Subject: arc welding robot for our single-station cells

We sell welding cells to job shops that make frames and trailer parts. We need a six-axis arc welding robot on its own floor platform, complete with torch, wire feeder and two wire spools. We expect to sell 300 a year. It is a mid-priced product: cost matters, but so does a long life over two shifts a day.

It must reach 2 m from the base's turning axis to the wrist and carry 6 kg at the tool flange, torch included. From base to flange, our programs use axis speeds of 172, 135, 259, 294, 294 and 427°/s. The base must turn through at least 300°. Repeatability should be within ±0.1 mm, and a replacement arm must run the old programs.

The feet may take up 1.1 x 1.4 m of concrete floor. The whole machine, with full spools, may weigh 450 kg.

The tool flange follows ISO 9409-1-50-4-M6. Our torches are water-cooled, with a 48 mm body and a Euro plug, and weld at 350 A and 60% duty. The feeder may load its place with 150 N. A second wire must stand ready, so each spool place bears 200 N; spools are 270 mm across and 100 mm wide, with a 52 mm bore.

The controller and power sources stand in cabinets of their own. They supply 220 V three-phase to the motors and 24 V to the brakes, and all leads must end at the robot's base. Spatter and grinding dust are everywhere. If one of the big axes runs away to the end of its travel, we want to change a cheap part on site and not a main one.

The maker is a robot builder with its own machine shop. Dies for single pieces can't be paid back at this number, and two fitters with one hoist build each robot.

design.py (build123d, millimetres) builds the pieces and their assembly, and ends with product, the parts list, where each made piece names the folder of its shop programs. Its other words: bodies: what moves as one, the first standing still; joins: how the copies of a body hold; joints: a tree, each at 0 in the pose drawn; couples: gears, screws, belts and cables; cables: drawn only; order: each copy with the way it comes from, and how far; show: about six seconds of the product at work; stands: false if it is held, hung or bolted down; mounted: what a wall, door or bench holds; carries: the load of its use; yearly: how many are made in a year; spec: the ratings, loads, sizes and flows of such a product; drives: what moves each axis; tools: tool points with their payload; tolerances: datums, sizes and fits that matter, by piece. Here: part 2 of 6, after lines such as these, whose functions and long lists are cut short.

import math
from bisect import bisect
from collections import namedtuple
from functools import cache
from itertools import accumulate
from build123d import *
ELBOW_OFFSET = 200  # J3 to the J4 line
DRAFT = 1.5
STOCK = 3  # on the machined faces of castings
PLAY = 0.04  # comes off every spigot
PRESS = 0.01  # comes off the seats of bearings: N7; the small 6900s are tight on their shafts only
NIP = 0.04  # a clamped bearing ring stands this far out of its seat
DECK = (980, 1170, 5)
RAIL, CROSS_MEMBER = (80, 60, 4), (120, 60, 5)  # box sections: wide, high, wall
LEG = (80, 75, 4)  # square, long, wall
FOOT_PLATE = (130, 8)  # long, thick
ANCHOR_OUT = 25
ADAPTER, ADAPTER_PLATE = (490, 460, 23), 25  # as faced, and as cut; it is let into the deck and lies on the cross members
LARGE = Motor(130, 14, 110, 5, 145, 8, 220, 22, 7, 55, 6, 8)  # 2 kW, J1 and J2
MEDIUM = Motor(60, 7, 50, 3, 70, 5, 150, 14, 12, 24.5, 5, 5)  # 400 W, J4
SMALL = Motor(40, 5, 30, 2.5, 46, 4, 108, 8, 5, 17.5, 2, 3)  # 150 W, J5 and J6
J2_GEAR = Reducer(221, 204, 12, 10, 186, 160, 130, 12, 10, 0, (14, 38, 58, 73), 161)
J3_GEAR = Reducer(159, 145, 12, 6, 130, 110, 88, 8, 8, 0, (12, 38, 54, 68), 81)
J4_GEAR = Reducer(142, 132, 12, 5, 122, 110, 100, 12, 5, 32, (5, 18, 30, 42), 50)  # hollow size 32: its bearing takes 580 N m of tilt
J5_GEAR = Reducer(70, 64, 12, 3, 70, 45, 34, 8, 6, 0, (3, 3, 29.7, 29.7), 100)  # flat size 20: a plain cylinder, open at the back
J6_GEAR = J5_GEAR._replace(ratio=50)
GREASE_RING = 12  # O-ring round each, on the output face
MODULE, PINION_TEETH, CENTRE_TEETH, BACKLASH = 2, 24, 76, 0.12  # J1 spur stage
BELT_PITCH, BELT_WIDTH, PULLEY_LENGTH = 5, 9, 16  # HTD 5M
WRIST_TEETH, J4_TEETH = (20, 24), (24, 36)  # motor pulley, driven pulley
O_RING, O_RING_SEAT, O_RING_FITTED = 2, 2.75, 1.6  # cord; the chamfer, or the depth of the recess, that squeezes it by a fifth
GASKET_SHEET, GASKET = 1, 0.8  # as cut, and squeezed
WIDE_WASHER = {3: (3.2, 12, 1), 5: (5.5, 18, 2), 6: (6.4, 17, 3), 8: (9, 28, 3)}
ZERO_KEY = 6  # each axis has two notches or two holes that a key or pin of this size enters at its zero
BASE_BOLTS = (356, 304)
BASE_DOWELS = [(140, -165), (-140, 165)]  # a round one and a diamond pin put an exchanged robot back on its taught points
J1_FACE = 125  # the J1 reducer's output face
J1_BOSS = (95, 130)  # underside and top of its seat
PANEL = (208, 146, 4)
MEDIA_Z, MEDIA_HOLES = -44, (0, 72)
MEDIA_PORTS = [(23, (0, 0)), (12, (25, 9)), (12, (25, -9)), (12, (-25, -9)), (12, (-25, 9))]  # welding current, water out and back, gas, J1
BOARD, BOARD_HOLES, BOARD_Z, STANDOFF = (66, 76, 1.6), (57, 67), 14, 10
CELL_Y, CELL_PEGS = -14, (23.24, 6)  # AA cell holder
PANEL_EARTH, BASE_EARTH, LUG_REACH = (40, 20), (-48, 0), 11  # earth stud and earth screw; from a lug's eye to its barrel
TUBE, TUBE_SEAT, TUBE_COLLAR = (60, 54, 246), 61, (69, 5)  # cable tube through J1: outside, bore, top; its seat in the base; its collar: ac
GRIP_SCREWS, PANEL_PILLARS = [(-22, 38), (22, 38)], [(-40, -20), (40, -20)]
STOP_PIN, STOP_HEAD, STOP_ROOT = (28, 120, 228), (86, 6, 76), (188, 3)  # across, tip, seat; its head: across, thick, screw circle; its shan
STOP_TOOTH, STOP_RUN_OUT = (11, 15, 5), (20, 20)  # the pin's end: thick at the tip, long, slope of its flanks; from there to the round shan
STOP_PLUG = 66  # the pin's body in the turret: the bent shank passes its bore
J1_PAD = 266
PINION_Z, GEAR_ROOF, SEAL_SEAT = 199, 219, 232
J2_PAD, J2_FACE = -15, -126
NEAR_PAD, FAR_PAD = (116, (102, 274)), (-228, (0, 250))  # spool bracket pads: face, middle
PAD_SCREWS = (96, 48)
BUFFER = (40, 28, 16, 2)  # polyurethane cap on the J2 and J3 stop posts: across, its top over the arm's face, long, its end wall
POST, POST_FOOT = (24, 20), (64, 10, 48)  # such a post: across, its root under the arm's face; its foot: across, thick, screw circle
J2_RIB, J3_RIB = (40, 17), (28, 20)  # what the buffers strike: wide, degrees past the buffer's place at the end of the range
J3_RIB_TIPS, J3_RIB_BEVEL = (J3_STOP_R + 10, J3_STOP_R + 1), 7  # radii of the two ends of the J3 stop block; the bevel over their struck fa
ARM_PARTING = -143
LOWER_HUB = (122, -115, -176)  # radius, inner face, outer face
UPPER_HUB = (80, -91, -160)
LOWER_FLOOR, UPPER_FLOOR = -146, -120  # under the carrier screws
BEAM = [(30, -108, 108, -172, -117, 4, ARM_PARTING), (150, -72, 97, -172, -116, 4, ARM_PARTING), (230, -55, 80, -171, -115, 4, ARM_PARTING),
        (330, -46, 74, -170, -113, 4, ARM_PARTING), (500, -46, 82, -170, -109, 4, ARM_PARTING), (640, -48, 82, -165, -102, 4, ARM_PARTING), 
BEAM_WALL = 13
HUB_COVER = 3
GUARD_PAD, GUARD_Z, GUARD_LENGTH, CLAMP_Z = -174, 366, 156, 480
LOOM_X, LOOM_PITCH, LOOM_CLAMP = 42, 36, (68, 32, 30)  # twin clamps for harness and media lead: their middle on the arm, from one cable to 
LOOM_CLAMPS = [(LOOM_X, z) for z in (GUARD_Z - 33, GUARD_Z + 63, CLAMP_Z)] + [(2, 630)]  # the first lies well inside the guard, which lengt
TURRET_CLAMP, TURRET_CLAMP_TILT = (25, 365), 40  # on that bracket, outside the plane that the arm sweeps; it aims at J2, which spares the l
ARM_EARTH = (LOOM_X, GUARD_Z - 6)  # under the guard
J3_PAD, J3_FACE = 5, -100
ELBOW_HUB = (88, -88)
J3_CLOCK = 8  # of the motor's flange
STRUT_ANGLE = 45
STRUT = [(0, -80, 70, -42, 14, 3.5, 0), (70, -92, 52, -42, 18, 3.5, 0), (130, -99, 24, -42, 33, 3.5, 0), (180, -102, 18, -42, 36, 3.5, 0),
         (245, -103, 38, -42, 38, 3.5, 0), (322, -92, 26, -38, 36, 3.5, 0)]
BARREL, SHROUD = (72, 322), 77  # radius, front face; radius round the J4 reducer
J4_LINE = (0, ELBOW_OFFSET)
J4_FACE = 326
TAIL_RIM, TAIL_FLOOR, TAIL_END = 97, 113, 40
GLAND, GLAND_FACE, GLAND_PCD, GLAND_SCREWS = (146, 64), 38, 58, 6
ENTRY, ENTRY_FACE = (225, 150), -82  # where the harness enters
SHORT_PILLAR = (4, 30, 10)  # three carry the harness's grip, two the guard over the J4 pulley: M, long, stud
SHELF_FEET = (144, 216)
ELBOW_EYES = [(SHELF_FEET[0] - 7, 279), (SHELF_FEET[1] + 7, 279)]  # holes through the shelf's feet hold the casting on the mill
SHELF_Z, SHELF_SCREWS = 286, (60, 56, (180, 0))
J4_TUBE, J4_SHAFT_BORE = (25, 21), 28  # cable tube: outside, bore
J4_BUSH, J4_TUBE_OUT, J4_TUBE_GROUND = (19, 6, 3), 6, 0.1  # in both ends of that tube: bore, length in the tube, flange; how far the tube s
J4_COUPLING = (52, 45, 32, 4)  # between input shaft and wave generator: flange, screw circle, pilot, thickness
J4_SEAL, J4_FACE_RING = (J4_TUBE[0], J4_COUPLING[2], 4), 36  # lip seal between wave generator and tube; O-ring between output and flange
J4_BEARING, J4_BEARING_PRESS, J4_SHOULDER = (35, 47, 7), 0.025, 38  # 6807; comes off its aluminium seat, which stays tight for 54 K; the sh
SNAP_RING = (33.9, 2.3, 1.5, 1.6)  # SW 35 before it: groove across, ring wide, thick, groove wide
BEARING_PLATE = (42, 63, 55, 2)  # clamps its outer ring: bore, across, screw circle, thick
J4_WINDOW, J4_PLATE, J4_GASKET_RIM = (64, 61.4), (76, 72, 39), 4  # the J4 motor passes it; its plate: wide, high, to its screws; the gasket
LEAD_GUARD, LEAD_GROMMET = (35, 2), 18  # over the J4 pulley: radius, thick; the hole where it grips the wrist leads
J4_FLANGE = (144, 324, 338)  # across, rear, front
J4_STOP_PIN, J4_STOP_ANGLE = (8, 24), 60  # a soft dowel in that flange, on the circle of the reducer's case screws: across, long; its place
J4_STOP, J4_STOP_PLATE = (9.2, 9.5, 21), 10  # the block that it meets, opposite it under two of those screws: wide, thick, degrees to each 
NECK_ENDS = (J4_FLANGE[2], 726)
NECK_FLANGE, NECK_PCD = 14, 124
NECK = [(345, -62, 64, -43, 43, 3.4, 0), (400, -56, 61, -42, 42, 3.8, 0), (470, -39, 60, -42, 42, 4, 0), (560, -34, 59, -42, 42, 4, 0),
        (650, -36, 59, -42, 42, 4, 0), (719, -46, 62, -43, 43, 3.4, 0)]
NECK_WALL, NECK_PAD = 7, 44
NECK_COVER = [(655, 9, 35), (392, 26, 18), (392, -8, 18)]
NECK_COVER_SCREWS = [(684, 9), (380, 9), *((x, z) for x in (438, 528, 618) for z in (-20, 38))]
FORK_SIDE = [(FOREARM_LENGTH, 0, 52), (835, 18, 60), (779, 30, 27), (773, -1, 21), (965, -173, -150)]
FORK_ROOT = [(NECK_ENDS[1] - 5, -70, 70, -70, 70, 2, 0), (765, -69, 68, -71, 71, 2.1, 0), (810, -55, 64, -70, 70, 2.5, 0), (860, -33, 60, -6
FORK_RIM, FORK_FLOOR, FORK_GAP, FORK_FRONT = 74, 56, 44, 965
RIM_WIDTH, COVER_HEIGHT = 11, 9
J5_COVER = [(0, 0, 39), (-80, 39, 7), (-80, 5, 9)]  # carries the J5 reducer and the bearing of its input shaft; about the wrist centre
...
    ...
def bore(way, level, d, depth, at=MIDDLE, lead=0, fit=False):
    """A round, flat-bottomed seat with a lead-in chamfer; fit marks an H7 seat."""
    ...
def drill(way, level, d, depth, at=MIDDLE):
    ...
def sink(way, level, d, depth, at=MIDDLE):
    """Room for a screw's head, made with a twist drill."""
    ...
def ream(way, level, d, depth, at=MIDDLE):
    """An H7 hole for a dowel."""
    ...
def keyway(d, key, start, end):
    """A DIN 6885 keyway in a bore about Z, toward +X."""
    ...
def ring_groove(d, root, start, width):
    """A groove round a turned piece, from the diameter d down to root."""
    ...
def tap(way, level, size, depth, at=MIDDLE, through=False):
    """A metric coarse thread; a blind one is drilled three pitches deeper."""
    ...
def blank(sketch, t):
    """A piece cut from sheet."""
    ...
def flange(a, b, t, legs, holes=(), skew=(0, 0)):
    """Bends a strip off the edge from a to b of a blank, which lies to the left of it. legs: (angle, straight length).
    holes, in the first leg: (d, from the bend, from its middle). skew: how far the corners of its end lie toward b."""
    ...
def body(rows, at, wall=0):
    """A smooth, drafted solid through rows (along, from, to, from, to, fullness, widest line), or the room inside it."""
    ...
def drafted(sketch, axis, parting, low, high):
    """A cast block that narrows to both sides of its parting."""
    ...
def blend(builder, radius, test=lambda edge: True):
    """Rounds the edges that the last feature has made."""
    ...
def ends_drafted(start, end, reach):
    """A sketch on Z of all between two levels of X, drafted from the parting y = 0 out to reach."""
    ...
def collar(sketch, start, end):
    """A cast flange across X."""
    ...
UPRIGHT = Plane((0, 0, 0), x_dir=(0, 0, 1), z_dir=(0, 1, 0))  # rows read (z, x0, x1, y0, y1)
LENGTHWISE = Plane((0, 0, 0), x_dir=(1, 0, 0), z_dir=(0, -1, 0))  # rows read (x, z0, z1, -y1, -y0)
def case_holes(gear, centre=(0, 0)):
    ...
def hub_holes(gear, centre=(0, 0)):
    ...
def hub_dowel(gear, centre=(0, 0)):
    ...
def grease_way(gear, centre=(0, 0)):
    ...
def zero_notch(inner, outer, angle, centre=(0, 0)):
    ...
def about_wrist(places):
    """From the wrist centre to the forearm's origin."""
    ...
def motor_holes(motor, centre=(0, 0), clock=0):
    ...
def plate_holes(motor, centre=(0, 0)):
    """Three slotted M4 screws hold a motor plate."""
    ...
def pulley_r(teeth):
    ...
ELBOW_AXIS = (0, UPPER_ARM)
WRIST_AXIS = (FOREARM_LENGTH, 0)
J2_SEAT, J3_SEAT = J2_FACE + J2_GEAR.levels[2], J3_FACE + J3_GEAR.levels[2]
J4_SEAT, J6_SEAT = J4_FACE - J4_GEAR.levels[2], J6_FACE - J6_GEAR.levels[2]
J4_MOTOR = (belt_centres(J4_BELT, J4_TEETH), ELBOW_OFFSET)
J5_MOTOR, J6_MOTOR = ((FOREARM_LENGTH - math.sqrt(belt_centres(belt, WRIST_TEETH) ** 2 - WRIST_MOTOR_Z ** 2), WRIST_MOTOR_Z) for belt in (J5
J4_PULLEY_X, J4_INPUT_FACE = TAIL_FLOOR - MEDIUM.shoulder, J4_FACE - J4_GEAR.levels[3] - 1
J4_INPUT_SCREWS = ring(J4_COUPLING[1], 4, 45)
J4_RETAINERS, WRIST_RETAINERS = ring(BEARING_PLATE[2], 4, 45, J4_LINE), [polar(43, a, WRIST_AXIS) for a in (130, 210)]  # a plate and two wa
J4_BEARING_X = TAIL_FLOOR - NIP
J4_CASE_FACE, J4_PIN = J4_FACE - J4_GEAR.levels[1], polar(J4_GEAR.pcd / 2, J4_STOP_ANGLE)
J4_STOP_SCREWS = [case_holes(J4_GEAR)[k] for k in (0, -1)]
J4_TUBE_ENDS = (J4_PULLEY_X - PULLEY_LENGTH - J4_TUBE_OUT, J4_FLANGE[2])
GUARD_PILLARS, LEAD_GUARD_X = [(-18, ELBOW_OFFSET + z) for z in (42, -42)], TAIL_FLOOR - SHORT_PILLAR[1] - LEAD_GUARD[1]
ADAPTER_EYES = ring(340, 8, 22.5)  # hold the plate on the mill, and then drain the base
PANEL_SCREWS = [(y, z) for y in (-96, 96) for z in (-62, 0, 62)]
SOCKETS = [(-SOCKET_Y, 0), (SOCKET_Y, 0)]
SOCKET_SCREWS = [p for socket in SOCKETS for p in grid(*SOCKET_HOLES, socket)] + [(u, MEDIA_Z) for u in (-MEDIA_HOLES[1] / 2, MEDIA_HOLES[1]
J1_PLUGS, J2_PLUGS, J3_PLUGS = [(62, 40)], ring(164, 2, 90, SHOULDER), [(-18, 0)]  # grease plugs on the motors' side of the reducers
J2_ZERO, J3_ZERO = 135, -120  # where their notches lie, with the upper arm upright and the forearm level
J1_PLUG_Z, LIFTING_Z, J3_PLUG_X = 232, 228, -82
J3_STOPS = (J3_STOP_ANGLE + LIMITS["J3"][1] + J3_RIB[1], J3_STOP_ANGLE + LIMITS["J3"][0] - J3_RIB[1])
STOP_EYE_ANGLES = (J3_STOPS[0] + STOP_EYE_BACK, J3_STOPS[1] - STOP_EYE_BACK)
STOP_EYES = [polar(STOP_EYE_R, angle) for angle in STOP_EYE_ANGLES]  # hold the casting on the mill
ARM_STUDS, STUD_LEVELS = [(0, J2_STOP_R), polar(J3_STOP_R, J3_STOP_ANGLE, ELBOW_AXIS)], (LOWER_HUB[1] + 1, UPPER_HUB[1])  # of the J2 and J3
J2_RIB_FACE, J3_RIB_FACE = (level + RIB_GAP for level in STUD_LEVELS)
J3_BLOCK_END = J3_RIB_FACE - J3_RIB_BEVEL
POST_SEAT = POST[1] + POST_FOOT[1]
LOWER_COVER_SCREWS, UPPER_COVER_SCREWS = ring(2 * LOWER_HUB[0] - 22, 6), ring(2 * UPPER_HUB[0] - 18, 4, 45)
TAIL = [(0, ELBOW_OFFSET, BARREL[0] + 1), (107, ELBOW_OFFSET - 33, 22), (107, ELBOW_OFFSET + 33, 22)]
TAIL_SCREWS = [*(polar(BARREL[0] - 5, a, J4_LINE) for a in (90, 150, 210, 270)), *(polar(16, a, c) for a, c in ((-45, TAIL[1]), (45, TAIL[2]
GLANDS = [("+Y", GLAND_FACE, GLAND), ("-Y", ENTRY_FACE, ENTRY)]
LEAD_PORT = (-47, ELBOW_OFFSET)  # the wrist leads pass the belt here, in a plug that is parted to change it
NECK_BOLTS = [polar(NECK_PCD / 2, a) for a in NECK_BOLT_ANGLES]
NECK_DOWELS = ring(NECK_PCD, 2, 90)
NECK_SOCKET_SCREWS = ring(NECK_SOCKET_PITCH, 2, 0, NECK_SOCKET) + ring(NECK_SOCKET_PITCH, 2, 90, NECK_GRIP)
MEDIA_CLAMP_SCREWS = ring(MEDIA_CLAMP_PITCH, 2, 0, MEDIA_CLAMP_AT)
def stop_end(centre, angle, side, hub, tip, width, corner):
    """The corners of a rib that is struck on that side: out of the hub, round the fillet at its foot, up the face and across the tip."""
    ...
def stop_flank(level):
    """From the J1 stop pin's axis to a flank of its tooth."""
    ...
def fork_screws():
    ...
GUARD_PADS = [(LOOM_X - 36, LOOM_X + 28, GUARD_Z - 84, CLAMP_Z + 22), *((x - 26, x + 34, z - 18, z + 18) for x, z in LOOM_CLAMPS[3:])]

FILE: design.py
@cache
def upper_arm_casting():
    with BuildPart() as arm:
        add(body(BEAM, UPRIGHT))
        for (radius, inner, outer), centre in ((LOWER_HUB, (0, 0)), (UPPER_HUB, ELBOW_AXIS)):
            spun([(0, inner + STOCK), (radius - 1.2, inner + STOCK), (radius, ARM_PARTING), (radius - 1, outer - STOCK), (0, outer - STOCK)], "Y", centre)
        blend(arm, 10)
        add(body([(z, 26, 39, y1 - 2.8, y1 + 16, 2, y1 + 4) for z, _, _, _, y1, _, _ in BEAM[2:-1]], UPRIGHT), mode=Mode.SUBTRACT)  # the crease along the inner face
        for pad in GUARD_PADS:
            slab(oblong(*pad, 10), "Y", -152, GUARD_PAD - STOCK, taper=4)
        for level, p, root in zip(STUD_LEVELS, ARM_STUDS, (-135, -125)):
            slab(disc(POST_FOOT[0] + 16, p), "Y", root, level, taper=3)
            slab(disc(POST_FOOT[0] - 2 * STOCK, p), "Y", level + 2 * STOCK, level - POST_SEAT + STOCK, taper=3, mode=Mode.SUBTRACT)
        slab(oblong(42, 106, 120, 160, 6), "Y", ARM_PARTING, -113.2, taper=4)  # pad
        slab(disc(22, (105, 98)), "Y", ARM_PARTING, -118, taper=3)  # pointer above the shoulder
        slab(outline([(-20, 661), (-56, 661, 3), (-56, 686, 3), (-88, 689, 3), (-78, 720, 3), (-20, 720)]), "Y", ARM_PARTING, UPPER_HUB[1] - 2, taper=DRAFT)  # stepped lug under the elbow
        slab(disc(26, (42, 200)), "Y", -130, -113.2, taper=4)
    return arm.part


@cache
def upper_arm_core():
    """The hollow of the beam and the screw pockets that it opens into."""
    with BuildPart() as core:
        add(body([(80, -70, 76, -172, -124, 3, -148), *BEAM[1:-1], (708, -48, 58, -162, -108, 3, -140)], UPRIGHT, BEAM_WALL))
        for x, z in ARM_STUDS:  # solid from each stop post to the rear wall
            slab(wrap([(u, z, POST_FOOT[0] / 2 + 5) for u in (x, x - 60)]), "Y", -180, -90, mode=Mode.SUBTRACT)
        for radius, floor, centre in ((100, LOWER_FLOOR, (0, 0)), (62, UPPER_FLOOR, ELBOW_AXIS)):
            spun([(0, floor - STOCK), (radius - 1, floor - STOCK, 5), (radius + 1, -180), (radius, -205), (0, -205)], "Y", centre)
    return core.part


def make_upper_arm():
    with BuildPart() as arm:
        add(upper_arm_casting())
        add(upper_arm_core(), mode=Mode.SUBTRACT)
        for gear, output, (radius, inner, outer), floor, centre, screws, zero in (
                (J2_GEAR, J2_FACE, LOWER_HUB, LOWER_FLOOR, (0, 0), LOWER_COVER_SCREWS, J2_ZERO), (J3_GEAR, J3_FACE, UPPER_HUB, UPPER_FLOOR, ELBOW_AXIS, UPPER_COVER_SCREWS, J3_ZERO)):
            bore("+Y", inner + 6, 2 * radius + 6, 6, [centre])
            bore("+Y", inner, gear.hub, inner - output, [centre], lead=1, fit=True)
            ream("+Y", output, 8, 11, hub_dowel(gear, centre))
            drill("+Y", output, CLEAR[gear.hub_screw], 25, hub_holes(gear, centre))
            bore("+Y", output, GREASE_RING + 2 * O_RING, O_RING_FITTED, grease_way(gear, centre))
            pocket("+Y", inner, 2, zero_notch(radius - 12, radius + 4, zero, centre))
            bore("-Y", outer - 10, 2 * radius + 4, 10, [centre])
            bore("-Y", floor - 5, gear.hub_pcd + 2.4 * gear.hub_screw, 5, [centre])
            tap("-Y", floor, 10, output - floor, grease_way(gear, centre), through=True)
            tap("-Y", outer, 5, 11, [(u + centre[0], v + centre[1]) for u, v in screws])
        for level, p in zip(STUD_LEVELS, ARM_STUDS):  # the stop posts' seats and threads; the holes behind them hold the casting on the mill
            bore("+Y", level, POST_FOOT[0], POST_SEAT, [p], lead=1)
            tap("+Y", level - POST_SEAT, 8, 17.5, ring(POST_FOOT[2], 4, 45, p))
            sink("+Y", level - POST_SEAT + STOCK, 20, STOCK + 5, [p])
            drill("-Y", level - 84, CLEAR[6], 62, [p])
        for rear, front, low, high in GUARD_PADS:
            pocket("-Y", GUARD_PAD - 5, 5, oblong(rear - 10, front + 10, low - 10, high + 10, 10))
        tap("-Y", GUARD_PAD, 5, 12, [*LOOM_CLAMPS, ARM_EARTH])
    return arm.part


# ---------------------------------------------------------------- elbow housing: A356, sand cast
STRUT_PLANE = Plane((0, 0, 0), x_dir=(math.cos(math.radians(STRUT_ANGLE)), 0, math.sin(math.radians(STRUT_ANGLE))), z_dir=(0, -1, 0))
STRUT_ROWS = [(s, t0, t1, -y1, -y0, n, mid) for s, t0, t1, y0, y1, n, mid in STRUT]


def j3_pad(margin):
    half = LARGE.flange / 2 + margin
    return Rot(0, 0, J3_CLOCK) * oblong(-half, half, -half, half, 10)


def j4_motor_bay(margin=0):
    return oblong(TAIL_FLOOR + 10 - margin, 272 + margin, ELBOW_OFFSET - 37 - margin, ELBOW_OFFSET + 37 + margin, 12 + margin)


def j4_window(margin=0):
    (y, z), (wide, high) = J4_MOTOR, J4_WINDOW
    return oblong(y - wide / 2 - margin, y + wide / 2 + margin, z - high / 2 - margin, z + high / 2 + margin, 6 + max(margin, 0))


def j3_stop_block():
    """Its two ends are the J3 stops; past the cap's rim they are bevelled back from the post."""
    hub, sides, draft = ELBOW_HUB[0], (-1, 1), 1
    front, top = (stop_end((0, 0), angle, side, hub, tip, J3_RIB[0], 3) for angle, side, tip in zip(J3_STOPS, sides, J3_RIB_TIPS))
    struck = J3_RIB[0] / 2 + J3_RIB_FACE * math.tan(math.radians(draft))
    with BuildPart() as block:
        slab(outline(front + top[::-1]), "Y", 0, J3_BLOCK_END, taper=draft)
        for angle, side in zip(J3_STOPS, sides):
            slab(Rot(0, 0, angle) * oblong(0, 2 * hub, side * (struck - J3_RIB_BEVEL), side * hub), "Y", J3_BLOCK_END, J3_RIB_FACE, taper=45, mode=Mode.SUBTRACT)
    return block.part


@cache
def elbow_casting():
    radius, far = ELBOW_HUB
    with BuildPart() as elbow:
        add(body(STRUT_ROWS, STRUT_PLANE))
        spun([(0, TAIL_FLOOR), (BARREL[0], TAIL_FLOOR), (BARREL[0] - 1, 285), (BARREL[0] + 1, 302), (BARREL[0] + 1, BARREL[1] + 6), (0, BARREL[1] + 6)], "X", J4_LINE)
        blend(elbow, 14)
        spun([(0, J3_PAD + STOCK), (radius - 1, J3_PAD + STOCK, 5), (radius + 1, 0), (radius - 1, far - STOCK), (0, far - STOCK)], "Y")
        slab(disc(78, GLAND), "Y", 0, GLAND_FACE + STOCK, taper=2)
        blend(elbow, 5)
        drafted(j3_pad(5), "Y", 0, -22, J3_PAD + STOCK)
        spun([(0, 272), (BARREL[0] - 3, 272), (SHROUD, 292, 20), (SHROUD, BARREL[1] + 6), (0, BARREL[1] + 6)], "X", J4_LINE)
        slab(ends_drafted(-200, BARREL[1] + STOCK + 1, 150), "Z", -300, 300, mode=Mode.INTERSECT)
        add(collar(wrap(TAIL), TAIL_RIM - STOCK - 2, TAIL_FLOOR + 14))
        slab(disc(78, ENTRY), "Y", 0, ENTRY_FACE - STOCK, taper=2)
        for x in SHELF_FEET:  # feet of the feeder's shelf
            drafted(oblong(x - 16, x + 16, ELBOW_OFFSET + 40, SHELF_Z + STOCK, 4), "Y", 0, -40, 40)
        drafted(oblong(-12, 42, 60, 104, 4), "Y", 0, -30, 16)  # lug
        add(j3_stop_block())
    return elbow.part


@cache
def elbow_core():
    """The hollow of barrel and strut, the belt case, the motor's bay and the J3 reducer's room."""
    with BuildPart() as core:
        add(body([(50, -86, 20, -16, 42, 3, 0), *STRUT_ROWS[2:-1], (275, -96, 30, -36, 42, 3.5, 0)], STRUT_PLANE, 10))
        slab(disc(2 * ELBOW_HUB[0] + 2) + j3_pad(12) + [wrap([(*eye, 9), (*polar(ELBOW_HUB[0] - 10, angle), 9)]) for eye, angle in zip(STOP_EYES, STOP_EYE_ANGLES)], "Y", -60, 40, mode=Mode.SUBTRACT)
        spun([(0, TAIL_FLOOR + 14), (BARREL[0] - 9, TAIL_FLOOR + 14, 6), (BARREL[0] - 10, 268), (58, 276), (58, J4_SEAT + STOCK), (68, J4_SEAT + STOCK), (68, 350), (0, 350)], "X", J4_LINE)
        slab(j4_motor_bay(8), "Y", 34, 90, mode=Mode.SUBTRACT)
        slab(j4_motor_bay(), "Y", 42, 140)
        slab(wrap(TAIL, RIM_WIDTH), "X", 70, TAIL_FLOOR - STOCK)
        slab(j4_window(-2), "X", 100, 140)
        slab(disc(36, J4_LINE), "X", 100, 140)
        slab(disc(24, LEAD_PORT), "X", 100, 140)
        slab(disc(40, GLAND), "Y", 0, 65)
        spun([(0, -110), (20, -110), (20, ENTRY_FACE + 13), (29, ENTRY_FACE + 16), (30, -10), (0, -10)], "Y", ENTRY)
        spun([(0, -115), (78, -115), (78, J3_SEAT - STOCK), (62, J3_SEAT - STOCK), (62, -10, 8), (51, -9), (51, 35), (0, 35)], "Y")
    return core.part

def make_elbow_housing():
    with BuildPart() as elbow:
        add(elbow_casting())
        add(elbow_core(), mode=Mode.SUBTRACT)
        for way, level, stop in (("-Y", -42, ELBOW_HUB[1]), ("+Y", 42, 26)):
            drill(way, level, CLEAR[6], 44, ELBOW_EYES)
            drill(way, stop, CLEAR[6], 58, STOP_EYES)
        bore("-Y", ELBOW_HUB[1] - 6, 2 * ELBOW_HUB[0] + 6, 6)
        bore("-Y", ELBOW_HUB[1], J3_GEAR.flange + 3, J3_SEAT - ELBOW_HUB[1], lead=1)
        bore("-Y", J3_SEAT, J3_GEAR.spigot, 15, lead=O_RING_SEAT, fit=True)
        tap("-Y", J3_SEAT, J3_GEAR.screw, 13, case_holes(J3_GEAR))
        pocket("-Y", ELBOW_HUB[1], 2, zero_notch(78, ELBOW_HUB[0] + 4, J3_ZERO))
        pocket("+Y", J3_PAD + 30, 30, j3_pad(2))
        bore("+Y", J3_PAD, LARGE.spigot, 6, lead=O_RING_SEAT, fit=True)
        tap("+Y", J3_PAD, LARGE.screw, 18, motor_holes(LARGE, clock=J3_CLOCK))
        for way, level, centre in GLANDS:
            bore(way, level + int(way[0] + "6"), 82, 6, [centre])
            bore(way, level, 46, 3, [centre])
            tap(way, level, 4, 8, ring(GLAND_PCD, GLAND_SCREWS, 0, centre))
        face("+X", BARREL[1])
        bore("+X", BARREL[1], J4_GEAR.flange + 1, BARREL[1] - J4_SEAT, [J4_LINE], lead=1)
        bore("+X", J4_SEAT, J4_GEAR.spigot, 13, [J4_LINE], lead=0.5, fit=True)
        tap("+X", J4_SEAT, J4_GEAR.screw, 10, case_holes(J4_GEAR, J4_LINE))
        pocket("+X", BARREL[1], 4, zero_notch(68, SHROUD + 4, 90, J4_LINE))
        pocket("-X", TAIL_RIM - 6, 6, wrap(TAIL, -1.5))
        pocket("-X", TAIL_FLOOR - 5, 5, wrap(TAIL, RIM_WIDTH + 1))
        pocket("-X", TAIL_FLOOR, GASKET, j4_window(J4_GASKET_RIM + 0.3))  # the motor's plate lands on metal round its gasket
        pocket("-X", TAIL_FLOOR + GASKET, 15, j4_window())
        bore("-X", TAIL_FLOOR, J4_BEARING[1] - J4_BEARING_PRESS, J4_BEARING[2] - NIP, [J4_LINE], lead=0.5, fit=True)
        bore("-X", J4_BEARING_X + J4_BEARING[2], BEARING_PLATE[0], 9, [J4_LINE])
        tap("-X", TAIL_FLOOR, SHORT_PILLAR[0], 15, GUARD_PILLARS, through=True)
        tap("-X", TAIL_FLOOR, 4, 9, plate_holes(MEDIUM, J4_MOTOR))
        tap("-X", TAIL_FLOOR, 3, 7, J4_RETAINERS)
        tap("-X", TAIL_RIM, 4, 9, TAIL_SCREWS)
        bore("-X", J3_PLUG_X - 8, 16, 8, J3_PLUGS)
        tap("-X", J3_PLUG_X, 10, 26, J3_PLUGS, through=True)
        face("+Z", SHELF_Z)
        tap("+Z", SHELF_Z, 8, 14, grid(*SHELF_SCREWS))
    return elbow.part


TAIL_DOME = [(0, ELBOW_OFFSET, BARREL[0] - 1), (88, ELBOW_OFFSET - 14, 32), (88, ELBOW_OFFSET + 14, 32)]


@cache
def tail_cover_casting():
    rim = TAIL_RIM - GASKET
    with BuildPart() as cover:
        slab(wrap(TAIL_DOME), "X", rim - 8, TAIL_END, taper=2)
        fillet(cover.faces().sort_by(Axis.X)[0].edges(), 9)
        for p in TAIL_SCREWS[:4]:  # a flute for each screw
            spun([(0, rim), (6.5, rim), (8, TAIL_END - 1), (0, TAIL_END - 1)], "X", p, mode=Mode.SUBTRACT)
        slab(wrap(TAIL), "X", rim + STOCK, rim - 9, taper=DRAFT)
    return cover.part


@cache
def tail_cover_core():
    with BuildPart() as core:
        slab(wrap(TAIL_DOME, 8), "X", TAIL_RIM + 20, TAIL_END + 6)
        fillet(core.faces().sort_by(Axis.X)[0].edges(), 5)
        for p in TAIL_SCREWS[:4]:
            spun([(0, TAIL_RIM + 21), (11.5, TAIL_RIM + 21), (13, TAIL_END), (0, TAIL_END)], "X", p, mode=Mode.SUBTRACT)
    return core.part


def make_tail_cover():
    rim = TAIL_RIM - GASKET
    with BuildPart() as cover:
        add(tail_cover_casting())
        add(tail_cover_core(), mode=Mode.SUBTRACT)
        face("+X", rim)
        drill("+X", rim, CLEAR[4], 10, TAIL_SCREWS)
    return cover.part


# ---------------------------------------------------------------- forearm: A356, sand cast
@cache
def neck_casting():
    rear, front = NECK_ENDS
    with BuildPart() as neck:
        add(body(NECK, LENGTHWISE))
        add(collar(disc(J4_FLANGE[0]), rear - STOCK - 1, rear + NECK_FLANGE + STOCK + 1))
        blend(neck, 4)
        add(collar(disc(2 * FORK_ROOT[0][2]), front - NECK_FLANGE - STOCK - 1, front + STOCK + 1))
        blend(neck, 4)
        slab(wrap(NECK_COVER, -1.5), "Y", 10, NECK_PAD + 2, taper=2)
    return neck.part


@cache
def neck_core():
    with BuildPart() as core:
        add(body([(310, *NECK[1][1:]), *NECK[1:-1], (755, *NECK[-2][1:])], LENGTHWISE, NECK_WALL))
        slab(wrap(NECK_COVER, 12), "Y", 10, 70)
        for (x, z), half in ((NECK_SOCKET, 22), (NECK_GRIP, 13)):  # pads for the motors' socket and the leads' grip
            slab(oblong(x - half, x + half, z - 18, z + 18, 6), "Y", -50, NECK_SOCKET_SEATS[1], taper=3, mode=Mode.SUBTRACT)
    return core.part


def make_forearm_neck():
    rear, front = NECK_ENDS
    with BuildPart() as neck:
        add(neck_casting())
        add(neck_core(), mode=Mode.SUBTRACT)
        for way, level in (("-X", rear), ("+X", front)):
            face(way, level)
            drill(way, level, CLEAR[5], NECK_FLANGE + 4, NECK_BOLTS)
            ream(way, level, 6, 8, NECK_DOWELS)
        pocket("+Y", NECK_PAD + 5, 5, wrap(NECK_COVER, -4))
        tap("+Y", NECK_PAD, 4, 7.1, NECK_COVER_SCREWS)
        bore("-Y", NECK_SOCKET_SEATS[0] - 3, 9, 3, NECK_SOCKET_SCREWS)
        drill("-Y", NECK_SOCKET_SEATS[0], CLEAR[4], 14, NECK_SOCKET_SCREWS)
        for way, side in (("+Y", 1), ("-Y", -1)):  # seats of the flange screws
            for x in (rear + NECK_FLANGE, front - NECK_FLANGE - 16):
                pocket(way, side * 75, 29, oblong(x, x + 16, -64, 64, 6.5))
    return neck.part


def motor_window(centre):
    return oblong(centre[0] - 29, centre[0] + 25, centre[1] - 21.5, centre[1] + 21.5, 4)


@cache
def fork_casting():
    with BuildPart() as fork:
        drafted(wrap(FORK_SIDE, -2), "Y", 0, -FORK_RIM - STOCK, FORK_RIM + STOCK)
        add(body(FORK_ROOT, LENGTHWISE))
        blend(fork, 8)
        slab(ends_drafted(NECK_ENDS[1] - STOCK - 1, 1200, 100), "Z", -100, 100, mode=Mode.INTERSECT)
    return fork.part


@cache
def fork_core():
    """The motor room and both belt cases; and the gap between the cheeks."""
    with BuildPart() as core:
        slab(wrap(FORK_SIDE, 6) & oblong(760, FORK_FRONT - 8, -90, 90, 8), "Y", -FORK_FLOOR + 9, FORK_FLOOR - 9)
        spun([(0, 695), (36, 695), (36, 742), (54, 748, 5), (50, 790, 10), (20, 835), (0, 835)], "X")
        for side in (-1, 1):
            slab(wrap(FORK_SIDE, RIM_WIDTH), "Y", side * (FORK_FLOOR + STOCK), side * 100)
        for centre in (J5_MOTOR, J6_MOTOR):
            slab(motor_window(centre), "Y", -70, 70)
        slab(oblong(FORK_FRONT, 1160, -FORK_GAP, FORK_GAP, 8), "Z", -80, 90)
        slab(disc(J5_GEAR.spigot - 2 * STOCK, WRIST_AXIS), "Y", -70, 70)
    return core.part


def make_fork():
    root = NECK_ENDS[1]
    with BuildPart() as fork:
        add(fork_casting())
        add(fork_core(), mode=Mode.SUBTRACT)
        face("-X", root)
        tap("-X", root, 5, 12.5, NECK_BOLTS)
        ream("-X", root, 6, 9, NECK_DOWELS)
        for way, side, motor in (("+Y", 1, J6_MOTOR), ("-Y", -1, J5_MOTOR)):
            face(way, side * FORK_RIM)
            pocket(way, side * (FORK_FLOOR + 5), 5, wrap(FORK_SIDE, RIM_WIDTH + 1))
            tap(way, side * FORK_RIM, 4, 9, fork_screws())
            tap(way, side * FORK_FLOOR, 4, 11, plate_holes(SMALL, motor), through=True)
        bore("+Y", FORK_RIM, WRIST_BEARING[1] + 6, FORK_RIM - FORK_FLOOR, [WRIST_AXIS])  # lets the chamfer tool at the bearing's seat
        bore("+Y", FORK_FLOOR, WRIST_BEARING[1] - PRESS, WRIST_BEARING[2], [WRIST_AXIS], lead=0.5, fit=True)
        bore("+Y", FORK_FLOOR - WRIST_BEARING[2], WRIST_BEARING[1] - 6, 5, [WRIST_AXIS])
        tap("+Y", FORK_FLOOR, 3, 6, WRIST_RETAINERS)
        ream("+Y", FORK_RIM, ZERO_KEY, FORK_RIM - FORK_GAP + 1, [polar(*J5_ZERO, WRIST_AXIS)])
        pocket("-Y", -FORK_FLOOR, J5_COVER_SEAT + FORK_FLOOR, wrap(about_wrist(J5_COVER), -0.9))
        bore("-Y", J5_COVER_SEAT, J5_GEAR.spigot, 11, [WRIST_AXIS], lead=0.5, fit=True)
        tap("-Y", J5_COVER_SEAT, 5, 10, about_wrist(J5_COVER_SCREWS), through=True)
        ream("-Y", J5_COVER_SEAT, 6, 6, about_wrist(J5_COVER_DOWEL))
    return fork.part


@cache
def fork_cover_casting(side):
    rim = FORK_RIM + GASKET
    with BuildPart() as cover:
        slab(wrap(FORK_SIDE), "Y", side * (rim - STOCK), side * (rim + COVER_HEIGHT), taper=2)
        fillet(cover.faces().sort_by(Axis.Y)[-(side > 0)].edges(), 3.5)
    return cover.part


@cache
def fork_cover_core(side):
    rim = FORK_RIM + GASKET
    with BuildPart() as core:
        for end in (rim + 4, rim - 22):
            slab(wrap(FORK_SIDE, RIM_WIDTH), "Y", side * (rim - STOCK), side * end, taper=8)
    return core.part


def fork_cover(side):
    rim = FORK_RIM + GASKET
    inner, outer = ("-Y", "+Y")[::side]
    with BuildPart() as cover:
        add(fork_cover_casting(side))
        add(fork_cover_core(side), mode=Mode.SUBTRACT)
        face(inner, side * rim)
        drill(inner, side * rim, CLEAR[4], COVER_HEIGHT, fork_screws())
        bore(outer, side * (rim + COVER_HEIGHT + 1), 12, 4, fork_screws())
    return cover.part


def make_left_fork_cover():
    return fork_cover(1)


def make_right_fork_cover():
    """The left cover's mirror image."""
    return fork_cover(-1)


# ---------------------------------------------------------------- wrist housing: A356, sand cast
def head_outline(half):
    y, z = half - 13, HEAD[2] - 13
    return [(y, z, 13), (0, z + 42, -34), (-y, z, 13), (-y, -z, 13), (0, -z - 42, -34), (y, -z, 13)]


@cache
def wrist_casting():
    rear, front, _ = HEAD
    half = WRIST_HALF + STOCK + 1
    with BuildPart() as wrist:
        slab(wrap([(0, 0, 40), (rear + 20, -36, 8), (rear + 20, 36, 8)]), "Y", -half, half)
        slab(outline([(-45, 2.5 - half), (rear + 4, 0.6 - half), (rear + 4, half - 0.6), (-45, half - 2.5)]), "Z", -60, 60, mode=Mode.INTERSECT)
        blend(wrist, 6, lambda edge: edge.length > 10 and edge.center().X < rear - 5)
        drafted(wrap(head_outline(half)), "X", rear + 6, rear, front + STOCK)
    return wrist.part


@cache
def wrist_core():
    """The bevel gears' room, which is packed with grease, and the J6 reducer's seat."""
    with BuildPart() as core:
        spun([(0, -10), (14, -10, 6), (14.5, WRIST_HALF + STOCK), (24.5, WRIST_HALF + STOCK, 3), (25, J6_SEAT + STOCK), (31.5, J6_SEAT + STOCK, 2), (32, HEAD[1] + STOCK), (31, 120), (0, 120)], "X")
    return core.part


def make_wrist_housing():
    front, web = HEAD[1], J5_FACE - 2.5
    with BuildPart() as wrist:
        add(wrist_casting())
        add(wrist_core(), mode=Mode.SUBTRACT)
        face("+X", front)
        bore("+X", front, J6_GEAR.spigot, front - J6_SEAT, lead=0.5, fit=True)
        bore("+X", J6_SEAT, CARTRIDGE_SIZE[1] + 1, J6_SEAT - WRIST_HALF, lead=0.5)
        bore("+X", WRIST_HALF, CARTRIDGE_SIZE[0], WRIST_HALF, lead=0.5, fit=True)
        tap("+X", J6_SEAT, J6_GEAR.screw, 9.5, case_holes(J6_GEAR))
        tap("+X", WRIST_HALF, 3, 7, ring(CARTRIDGE_SIZE[2], 4, 45))
        tap("+X", front, 4, 10, grid(*HEAD_SCREWS))
        ream("+X", front, ZERO_KEY, 8, [J6_ZERO])
        face("+Y", WRIST_HALF)
        bore("+Y", WRIST_HALF, TRUNNION_SIZE[0], WRIST_HALF - J5_FACE - J5_WEB, lead=1, fit=True)
        tap("+Y", WRIST_HALF, 3, 7, ring(TRUNNION_SIZE[2], 4, 45))
        ream("+Y", WRIST_HALF, ZERO_KEY, 5, [polar(*J5_ZERO)])
        face("-Y", -WRIST_HALF)
        bore("-Y", -WRIST_HALF, J5_GEAR.flange + 2, WRIST_HALF + web, lead=0.5)
        pocket("-Y", web, 3.5, disc(J5_GEAR.flange + 2) - disc(J5_GEAR.pcd - 8))  # the heads of the reducer's case screws run in this groove
        bore("-Y", web, J5_GEAR.hub, J5_FACE - web, lead=0.5, fit=True)
        drill("-Y", J5_FACE, CLEAR[J5_GEAR.hub_screw], J5_WEB + 1, hub_holes(J5_GEAR))
        ream("-Y", J5_FACE, 4, J5_WEB + 1, hub_dowel(J5_GEAR))
        sink("+Z", BEVEL_PLUG_Z + 3, 12, 1.5, BEVEL_PLUGS)
        tap("+Z", BEVEL_PLUG_Z + 3, 8, 26, BEVEL_PLUGS, through=True)
    return wrist.part


# ---------------------------------------------------------------- platform: S235, welded
def box_section(width, height, wall):
    return oblong(-width / 2, width / 2, -height / 2, height / 2, 2 * wall) - oblong(wall - width / 2, width / 2 - wall, wall - height / 2, height / 2 - wall, wall)


def rail(length):
    """Along X, mitred at both ends, with its long side toward -Y."""
    half = length / 2
    with BuildPart() as tube:
        slab(box_section(*RAIL), "X", -half, half)
        slab(outline([(-half - 1, -RAIL[0] / 2 - 1), (half + 1, -RAIL[0] / 2 - 1), (half - RAIL[0] - 1, RAIL[0] / 2 + 1), (RAIL[0] + 1 - half, RAIL[0] / 2 + 1)]), "Z", -RAIL[1], RAIL[1], mode=Mode.INTERSECT)
    return tube.part


def make_short_rail():
    return rail(DECK[0])


def make_long_rail():
    return rail(DECK[1])


def make_cross_member():
    with BuildPart() as tube:
        slab(box_section(*CROSS_MEMBER), "X", RAIL[0] - DECK[0] / 2, DECK[0] / 2 - RAIL[0])
    return tube.part


def make_leg():
    with BuildPart() as tube:
        slab(box_section(LEG[0], LEG[0], LEG[2]), "Z", 0, LEG[1])
    return tube.part


def make_foot_plate():
    with BuildPart() as plate:
        blank(holed(oblong(-LEG[0] / 2, LEG[0] / 2, -LEG[0] / 2, FOOT_PLATE[0] - LEG[0] / 2, 4), 14, [(0, LEG[0] / 2 + ANCHOR_OUT), (0, 0)]), FOOT_PLATE[1])
    return plate.part


def adapter_outline():
    return oblong(-ADAPTER[0] / 2, ADAPTER[0] / 2, -ADAPTER[1] / 2, ADAPTER[1] / 2, 12)


def deck_outline():
    return oblong(-DECK[0] / 2, DECK[0] / 2, -DECK[1] / 2, DECK[1] / 2, 3)


def make_deck():
    with BuildPart() as plate:
        blank(deck_outline() - adapter_outline(), DECK[2])
    return plate.part


def make_adapter_plate():
    """Thick enough to stay flat under its stitch welds."""
    with BuildPart() as plate:
        blank(adapter_outline(), ADAPTER_PLATE)
        sink("+Z", ADAPTER_PLATE, 12, 9, ADAPTER_EYES)
        drill("+Z", ADAPTER_PLATE, CLEAR[6], ADAPTER_PLATE, ADAPTER_EYES)
        face("+Z", ADAPTER[2])
        tap("+Z", ADAPTER[2], 16, ADAPTER[2], grid(*BASE_BOLTS[::-1]), through=True)
        ream("+Z", ADAPTER[2], 12, 15, [(y, -x) for x, y in BASE_DOWELS])
    return plate.part


# ---------------------------------------------------------------- covers, plates and brackets from sheet
def panel_outline():
    return holed(oblong(-PANEL[0] / 2, PANEL[0] / 2, -PANEL[1] / 2, PANEL[1] / 2, 5), CLEAR[5], PANEL_SCREWS)


def make_connector_panel():
    with BuildPart() as panel:
        sketch = panel_outline() - [oblong(y - 17.5, y + 17.5, -41, 41, 2) for y, _ in SOCKETS] - [disc(d + 1, (u, v + MEDIA_Z)) for d, (u, v) in MEDIA_PORTS]
        blank(sketch, PANEL[2])
        tap("+Z", PANEL[2], 4, PANEL[2], SOCKET_SCREWS, through=True)
        tap("+Z", PANEL[2], 5, PANEL[2], PANEL_PILLARS, through=True)
        drill("+Z", PANEL[2], 4.2, PANEL[2], grid(*BOARD_HOLES, (0, BOARD_Z)))  # press-in standoffs
        drill("+Z", PANEL[2], 5, PANEL[2], [PANEL_EARTH])  # press-in stud
    return panel.part


def make_panel_gasket():
    with BuildPart() as gasket:
        blank(panel_outline() - oblong(-87, 87, -63, 63, 8), GASKET_SHEET)
    return gasket.part


def make_battery_board():
    with BuildPart() as board:
        pegs = [(side * CELL_PEGS[0], CELL_Y - side * CELL_PEGS[1]) for side in (-1, 1)]
        blank(holed(holed(oblong(-BOARD[0] / 2, BOARD[0] / 2, -BOARD[1] / 2, BOARD[1] / 2), 3.2, grid(*BOARD_HOLES)), 2.6, pegs), BOARD[2])
    return board.part


def hub_cover(radius, screws):
    with BuildPart() as cover:
        blank(holed(disc(2 * radius - 4), CLEAR[5], screws), HUB_COVER)
    return cover.part


def make_shoulder_cover():
    return hub_cover(LOWER_HUB[0], LOWER_COVER_SCREWS)


def make_elbow_cover():
    return hub_cover(UPPER_HUB[0], UPPER_COVER_SCREWS)


def make_harness_guard():
    """A channel over both cables, held by the screws of the two clamps under it; its edges stay clear of the cables."""
    low, high, half = GUARD_Z - GUARD_LENGTH / 2, GUARD_Z + GUARD_LENGTH / 2, LOOM_CLAMP[0] / 2
    with BuildPart() as guard:
        blank(holed(oblong(LOOM_X - half, LOOM_X + half, low, high), CLEAR[5], LOOM_CLAMPS[:2]), 2)
        flange((LOOM_X + half, low), (LOOM_X + half, high), 2, [(-90, LOOM_CLAMP[1] - 3)])
        flange((LOOM_X - half, high), (LOOM_X - half, low), 2, [(-90, LOOM_CLAMP[1] - 3)])
    return guard.part


def make_gland_plate():
    with BuildPart() as plate:
        blank(holed(disc(72) - disc(41), CLEAR[4], ring(GLAND_PCD, GLAND_SCREWS)), GLAND_T)
    return plate.part


def make_tail_gasket():
    with BuildPart() as gasket:
        blank(holed(wrap(TAIL) - wrap(TAIL, RIM_WIDTH), CLEAR[4], TAIL_SCREWS), GASKET_SHEET)
    return gasket.part


def neck_cover_outline():
    return wrap(NECK_COVER, -1.5)


def make_neck_cover():
    with BuildPart() as cover:
        blank(holed(neck_cover_outline(), CLEAR[4], NECK_COVER_SCREWS), NECK_COVER_T)
    return cover.part


def make_neck_gasket():
    with BuildPart() as gasket:
        blank(holed(wrap(NECK_COVER, -1.5) - wrap(NECK_COVER, 12), CLEAR[4], NECK_COVER_SCREWS), GASKET_SHEET)
    return gasket.part


def make_fork_gasket():
    with BuildPart() as gasket:
        blank(holed(wrap(FORK_SIDE) - wrap(FORK_SIDE, RIM_WIDTH), CLEAR[4], fork_screws()), GASKET_SHEET)
    return gasket.part


def motor_plate(motor, wide, tall):
    """Slides in three slots to tension the belt."""
    u, v, high = wide / 2, tall / 2, plate_holes(motor)[0][1] + 6
    with BuildPart() as plate:
        sketch = outline([(*p, 3) for p in ((u, -v), (u, v), (16, high), (-16, high), (-u, v), (-u, -v), (-16, -high), (16, -high))]) - disc(motor.spigot + 0.4)
        blank(sketch - [wrap([(u - 1.5, v, 2.25), (u + 1.5, v, 2.25)]) for u, v in plate_holes(motor)], motor.screw)
        tap("+Z", motor.screw, motor.screw, motor.screw, motor_holes(motor), through=True)
    return plate.part


def make_j4_motor_plate():
    """It covers the window's gasket at both ends of its slots."""
    return motor_plate(MEDIUM, *J4_PLATE[:2])


def make_j4_plate_gasket():
    with BuildPart() as gasket:
        blank(j4_window(J4_GASKET_RIM) - j4_window(), GASKET_SHEET)
    return gasket.part


def make_j4_bearing_plate():
    hole, across, _, t = BEARING_PLATE
    with BuildPart() as plate:
        blank(holed(disc(across, J4_LINE) - disc(hole, J4_LINE), CLEAR[3], J4_RETAINERS), t)
    return plate.part


def make_j4_stop_block():
    """The flange's pin meets its ends just past the range, before the wrist leads are overtwisted. In a crash the pin bends, and is changed."""
    (wide, t, half), pcd = J4_STOP, J4_GEAR.pcd
    with BuildPart() as block:
        blank((disc(pcd + wide) - disc(pcd - wide)) & outline([(0, 0), polar(pcd, -half), polar(pcd, half)]), J4_STOP_PLATE)
        face("+Z", t)
        drill("+Z", t, CLEAR[J4_GEAR.screw], t, J4_STOP_SCREWS)
    return block.part


def make_lead_guard():
    """Stands still between the wrist leads and the spinning J4 pulley, and carries the grommet that grips them."""
    (radius, t), (upper, lower) = LEAD_GUARD, GUARD_PILLARS
    with BuildPart() as guard:
        sketch = wrap([(*J4_LINE, radius), (*upper, 7), (*LEAD_PORT, 13), (*lower, 7)]) - disc(J4_TUBE[0] + 2, J4_LINE) - disc(LEAD_GROMMET, LEAD_PORT)
        blank(holed(sketch, CLEAR[SHORT_PILLAR[0]], GUARD_PILLARS), t)
    return guard.part


def make_wrist_motor_plate():
    return motor_plate(SMALL, SMALL.flange + 4, SMALL.flange + 4)


J5_RECESS = J5_COVER_SEAT - J5_FACE + J5_GEAR.levels[3]
J5_GROOVE = (2, 0.8 * J5_RING[1])  # wide, deep


def make_j5_input_cover():
    """The reducer is screwed onto the O-ring in its recess from the output side; its hub holds a lip seal, and the 6900 that takes the belt's pull."""
    (hub, seat), (wide, deep), mean = J5_COVER_HUB, J5_GROOVE, sum(J5_RING)
    t, floor = seat + J5_COVER_T, seat + J5_RECESS
    with BuildPart() as cover:
        blank(wrap(J5_COVER), t)
        pocket("-Z", 0, seat, wrap(J5_COVER, -12) - disc(hub))
        pocket("-Z", seat, J5_RECESS, disc(J5_GEAR.spigot) - disc(hub))
        pocket("-Z", floor, deep, disc(mean + wide) - disc(mean - wide))
        bore("-Z", 0, 19, t)
        bore("-Z", 0, INPUT_SEAL[1], t - 1, lead=0.5, fit=True)
        tap("-Z", floor, J5_GEAR.screw, t - floor, case_holes(J5_GEAR), through=True)
        drill("-Z", seat, CLEAR[5], J5_COVER_T, J5_COVER_SCREWS)
        ream("-Z", seat, 6, J5_COVER_T, J5_COVER_DOWEL)
    return cover.part


def make_wrist_end_plate():
    with BuildPart() as plate:
        blank(wrap(head_outline(WRIST_HALF)) - disc(TOOL_LAND + 2), END_PLATE)
        drill("-Z", 0, CLEAR[ZERO_KEY], END_PLATE, [J6_ZERO])
        drill("-Z", 0, CLEAR[4], END_PLATE, grid(*HEAD_SCREWS))
        bore("-Z", 0, *FLANGE_SEAL, lead=0.5, fit=True)  # lip seal
    return plate.part


def shelf_outline():
    return outline([(-215, 152, 10), (-215, 10, 20), (-150, -80, 20), (244, -80, 20), (300, -30, 20), (300, 62, 20), (250, 108, 20)])


def make_feeder_shelf():
    with BuildPart() as shelf:
        blank(holed(holed(shelf_outline(), CLEAR[8], grid(*SHELF_SCREWS)), FEEDER_BUSH[0], grid(*FEEDER_SCREWS)), SHELF_T)
        tap("+Z", SHELF_T, 5, SHELF_T, MEDIA_CLAMP_SCREWS, through=True)
    return shelf.part

def make_feeder_insulator():
    """With the bushes round its screws it keeps the welding current off the arm's earth."""
    x0, x1, y0, y1 = FEEDER_FOOT
    with BuildPart() as plate:
        blank(holed(oblong(x0 - 3, x1 + 3, y0 - 3, y1 + 3, 9), CLEAR[6], grid(*FEEDER_SCREWS)), FEEDER_INSULATOR)
    return plate.part


def make_feeder_hood():
    (front, rear), (inner, outer) = HOOD_X, HOOD_Y
    with BuildPart() as hood:
        top = outline([(front, inner), (front, outer - 4), (front - 4, outer - 4), (front - 4, outer), (rear + 4, outer), (rear + 4, outer - 4), (rear, outer - 4), (rear, outer - 32), (rear + 4, outer - 32), (rear + 4, inner, 4)])
        blank(holed(top, CLEAR[5], HOOD_HOLES), HOOD_T)
        flange((front - 4, outer), (rear + 4, outer), HOOD_T, [(-90, 140)], skew=(24, 60))
        flange((front, inner), (front, outer - 4), HOOD_T, [(-100, 55)])
        flange((rear, outer - 4), (rear, outer - 32), HOOD_T, [(-68, 146)])
    return hood.part


def spool_bracket(corners, pad, spool, tab, angle, hole):
    blank(holed(holed(outline(corners), CLEAR[10], grid(*PAD_SCREWS, pad)), CLEAR[6], ring(SPINDLE_PCD, 4, 0, spool)) - disc(12, spool), BRACKET_T)
    flange(*tab, BRACKET_T, [(angle, hole + 22)], [(INSULATOR[0], hole, 0)])


def make_near_spool_bracket():
    (x0, z), (x1, _) = NEAR_TAB
    with BuildPart() as bracket:
        spool_bracket([(174, 233, 12), (174, 318, 12), (30, 318, 40), (-40, 425, 40), (-205, 535, 20), (-205, 590, 8), (-258, 590, 14), (x0 + 10, z - 10, 3), (x0, z - 10, 3),
                       *NEAR_TAB, (x1, 480, 20), (-165, 335, 40), (-10, 233, 40)], NEAR_PAD[1], NEAR_SPOOL, NEAR_TAB, -90, NEAR_HOLE)
    return bracket.part


def make_far_spool_bracket():
    (x, z), front = FAR_TAB[1], 100
    with BuildPart() as bracket:
        spool_bracket([(-62, 212, 10), (62, 212, 10), (front, 305, 20), (front, 390, 12), (44, 400, 20), (-3, 525, 60), (-249, 785, 20), (-298, FAR_TAB[0][1], 20), *FAR_TAB, (x + 45, z, 12), (-235, 590, 30), (-163, 545, 40), (-76, 440, 60)],
                      FAR_PAD[1], FAR_SPOOL, FAR_TAB, 90, FAR_HOLE)
        tap("+Z", BRACKET_T, 5, BRACKET_T, [TURRET_CLAMP], through=True)
    return bracket.part


def guard_section(offset, depth):
    radius, slope = GUARD[0] - offset, math.tan(math.radians(3))
    return [(0, offset), (radius + offset * slope, offset, 12 - offset), (radius + depth * slope, depth), (0, depth)]


def guard_shell():
    _, depth, wall = GUARD
    with BuildPart() as shell:
        spun(guard_section(0, depth))
        spun(guard_section(wall, depth + 1), mode=Mode.SUBTRACT)
    return shell.part


def make_spool_guard():
    """Thermoformed; the wire leaves through the window in its wall."""
    (radius, _, wall), (width, low, high) = GUARD, WIRE_WINDOW
    with BuildPart() as guard:
        add(guard_shell())
        pocket("-X", -radius - 8, 26, oblong(-width / 2, width / 2, low, high, 10))
        bore("+Z", wall + 0.5, CLEAR[6], wall + 1, ring(SPINDLE_PCD, 12, 15))
    return guard.part


# ---------------------------------------------------------------- turned pieces, all about Z
def turned(outside, inside):
    """A turned body from its outside and its bore: both are steps (diameter, from, to), rising. Its outer corners get a lead-in chamfer."""
    def line(steps, out):
        corners = []
        for k, (d, start, end) in enumerate(steps):
            r, c = d / 2, min(0.5, d / 20) * (d > 0)
            free = [not 0 <= j < len(steps) or (d - steps[j][0]) * out > 2 * c + 0.2 for j in (k - 1, k + 1)]
            taper = 2 * (k > 0 and abs(d - steps[k - 1][0]) < 0.2)
            corners += [(r - out * c, start), (r, start + c)] if free[0] and c else [(r, start + taper)]
            corners += [(r, end - c), (r - out * c, end)] if free[1] and c else [(r, end)]
        return corners
    lathe_section(line(outside, 1), line(inside or [(0, outside[0][1], outside[-1][2])], -1))


def lathe_section(outer, inner):
    spun(outer + inner[::-1])


def spur_outline(teeth):
    """Involute teeth, 20 degrees; a tooth stands on +X."""
    pitch = MODULE * teeth / 2
    base, root, tip = pitch * math.cos(math.radians(20)), pitch - 1.25 * MODULE, pitch + MODULE
    involute = lambda r: math.tan(a := math.acos(min(base / r, 1))) - a
    half = lambda r: math.degrees((math.pi * MODULE / 2 - BACKLASH) / (2 * pitch) + involute(pitch) - involute(r))
    radii = [root + (tip - root) * k / 6 for k in range(7)]
    edges = []
    for a in (k * 360 / teeth for k in range(teeth)):
        up, down = [polar(r, a - half(r)) for r in radii], [polar(r, a + half(r)) for r in radii[::-1]]
        edges += [Edge.make_spline(up), Edge.make_three_point_arc(up[-1], polar(tip, a), down[0]), Edge.make_spline(down),
                  Edge.make_three_point_arc(down[-1], polar(root, a + 180 / teeth), polar(root, a + 360 / teeth - half(root)))]
    return Face(Wire(edges))


PINION = (18, J1_PAD - LARGE.shoulder - PINION_Z, 11.5)  # width of the teeth, length, depth of the screw's recess


def make_j1_pinion():
    """Case-hardened."""
    width, length, recess = PINION
    tip = MODULE * (PINION_TEETH + 2)
    with BuildPart() as pinion:
        turned([(tip, 0, width), (36, width, length)], [(30, 0, recess), (LARGE.shaft + 0.02, recess, length)])
        keyway(LARGE.shaft, LARGE.key, recess, length)
        slab(disc(tip + 4) - spur_outline(PINION_TEETH), "Z", 0, width, mode=Mode.SUBTRACT)
    return pinion.part


def make_j1_cable_tube():
    """Pressed into the base, H7/s6, by a seat that the seal's land passes freely; its top has the 20 degree lead of DIN 3760 for the turret's lip seal."""
    (d, hole, top), (collar, t), seat = TUBE, TUBE_COLLAR, TUBE_SEAT + 0.06
    low = J1_BOSS[0] - t
    outside = [(collar - 1, low), (collar, low + 0.5), (collar, J1_BOSS[0]), (seat, J1_BOSS[0]), (seat, J1_FACE - 5), (d, J1_FACE - 2), (d, top - 5.5), (d - 4, top)]
    inside = [(hole + 1, low), (hole, low + 0.5), (hole, top - 0.3), (hole + 0.6, top)]
    with BuildPart() as tube:
        lathe_section(*([(across / 2, z) for across, z in line] for line in (outside, inside)))
    return tube.part


def make_j1_stop_pin():
    """Its short tooth meets the base's rib just past either end of the range, and its round shank stops the arm by bending at the root.
    Its head is in the open, and after a hit it is drawn out upward, bent as it is, through the wide bore of its body."""
    (d, tip, seat), (head, t, pcd), (root, radius), (slope, sweep) = STOP_PIN, STOP_HEAD, STOP_ROOT, STOP_RUN_OUT
    r, plug, rim, top, c = d / 2, (STOP_PLUG - PLAY) / 2, head / 2, seat + t, 0.5
    outside = [(r - c, tip), (r, tip + c), (r, root, radius), (plug - c, root), (plug, root + c), (plug, seat), (rim - c, seat), (rim, seat + c), (rim, top - c), (rim - c, top)]
    start, knee = tip - r, tip + STOP_TOOTH[1]
    out, end = polar(d, 90 - slope, (stop_flank(knee), knee))
    flank = outline([(stop_flank(start), start), (stop_flank(knee), knee, sweep), (out, end), (plug, end), (plug, start)])
    with BuildPart() as pin:
        lathe_section(outside, [(0, tip), (0, top)])
        for side in (flank, flank.mirror(Plane.YZ)):
            pocket("+X", r, d + 1, side)
        drill("+Z", seat + t, CLEAR[5], t, ring(pcd, 2, 90))
    return pin.part


def make_stop_post():
    """The J2 and J3 stops; z = 0 is the arm's face. A slow overrun ends on its cap.
    At full speed it bends, which limits the blow on ribs and seat. It is changed after such a hit."""
    (d, root), (foot, t, pcd), top = POST, POST_FOOT, BUFFER[1] - BUFFER[3]
    outside = [(foot - 1.1, -POST_SEAT), (foot - 0.1, 0.5 - POST_SEAT), (foot - 0.1, -root - 0.5), (foot - 1.1, -root), (d + 7, -root), (d + 2, 1.5 - root), (d, 4 - root), (d, top - 1), (d - 2, top)]
    with BuildPart() as post:
        lathe_section([(across / 2, z) for across, z in outside], [(0, -POST_SEAT), (0, top)])
        drill("+Z", -root, CLEAR[8], t, ring(pcd, 4, 45))
    return post.part


def make_j4_output_flange():
    d, rear, front = J4_FLANGE
    with BuildPart() as plate:
        turned([(d, rear, front)], [(J4_GEAR.hub, rear, J4_FACE), (J4_FACE_RING + 2 * O_RING, J4_FACE, J4_FACE + O_RING_FITTED), (J4_TUBE[0], J4_FACE + O_RING_FITTED, front)])
        bore("+Z", front, 10, 5.5, hub_holes(J4_GEAR))
        drill("+Z", front - 5.5, CLEAR[5], 8, hub_holes(J4_GEAR))
        tap("+Z", front, 5, front - rear, NECK_BOLTS, through=True)
        ream("+Z", front, 6, 8, NECK_DOWELS)
        ream("+Z", front, 6, front - J4_FACE, hub_dowel(J4_GEAR))
        ream("+Z", front, J4_STOP_PIN[0], front - rear + 1, [J4_PIN])
        pocket("-Z", rear, 5, zero_notch(d / 2 + 0.5, d / 2 + 6, 90))
    return plate.part


def j4_tube_outside():
    (rear, front), r = J4_TUBE_ENDS, (J4_TUBE[0] - J4_TUBE_GROUND) / 2
    return [(r - 0.4, rear), (r, rear + 2), (r, front)]


def make_j4_cable_tube():
    """Turns with the forearm and keeps the wrist leads off the input shaft; it is ground for the wave generator's lip seal, which it enters on a cone."""
    with BuildPart() as tube:
        spun(j4_tube_outside() + [(J4_TUBE[1] / 2, z) for z in J4_TUBE_ENDS[::-1]])
    return tube.part


J4_SET_SCREW = 9  # from the pulley's shoulder


def make_j4_input_shaft():
    """Hollow; piloted in the wave generator and screwed to it. Its bearing, between a shoulder and a snap ring, sets the generator's depth and takes its thrust both ways."""
    x, front, (across, _, pilot, t), (d, _, width), (root, _, _, groove) = J4_PULLEY_X, J4_INPUT_FACE, J4_COUPLING, J4_BEARING, SNAP_RING
    rear, shoulder = x - PULLEY_LENGTH, J4_BEARING_X + width
    with BuildPart() as shaft:
        turned([(33.98, rear, x), (d + 0.01, x, shoulder), (J4_SHOULDER, shoulder, front - t), (across, front - t, front), (pilot - PLAY, front, front + t)], [(J4_SHAFT_BORE, rear, front + t)])
        ring_groove(d, root, J4_BEARING_X - groove, groove)
        drill("+Z", front, CLEAR[3], t, J4_INPUT_SCREWS)
        pocket("+X", 19, 2.6, oblong(-14, 14, x - J4_SET_SCREW - 12, x - J4_SET_SCREW + 4, 4))
    return shaft.part


def grooves(way, level, depth, teeth):
    """The grooves of an HTD 5M pulley."""
    r = pulley_r(teeth)
    slot = wrap([(r - 0.65, 0, 1.5), (r + 3, 0, 1.5)])
    slab(Sketch([Rot(0, 0, k * 360 / teeth) * slot for k in range(teeth)]), "Z", level, level - int(way[0] + "1") * depth, mode=Mode.SUBTRACT)


def pulley(teeth, motor, driving):
    """A driving pulley has its flange inside; a driven one has it outside, and a nose that bears on its shaft's shoulder or bearing."""
    d, end = 2 * pulley_r(teeth), PULLEY_LENGTH
    with BuildPart() as wheel:
        turned([(d + 6, 0, 2), (d, 2, end)] if driving else [(13.5, 0, 2), (d, 2, end - 2), (d + 6, end - 2, end)], [(motor.shaft + 0.02, 0, end - 3), (WIDE_WASHER[motor.end_screw][1] + 1, end - 3, end)])
        keyway(motor.shaft, motor.key, 0, end - 3)
        grooves("+Z" if driving else "-Z", end if driving else 0, end - 2.5, teeth)
    return wheel.part


def make_wrist_motor_pulley():
    return pulley(WRIST_TEETH[0], SMALL, True)


def make_wrist_pulley():
    return pulley(WRIST_TEETH[1], SMALL, False)


def make_j4_motor_pulley():
    return pulley(J4_TEETH[0], MEDIUM, True)
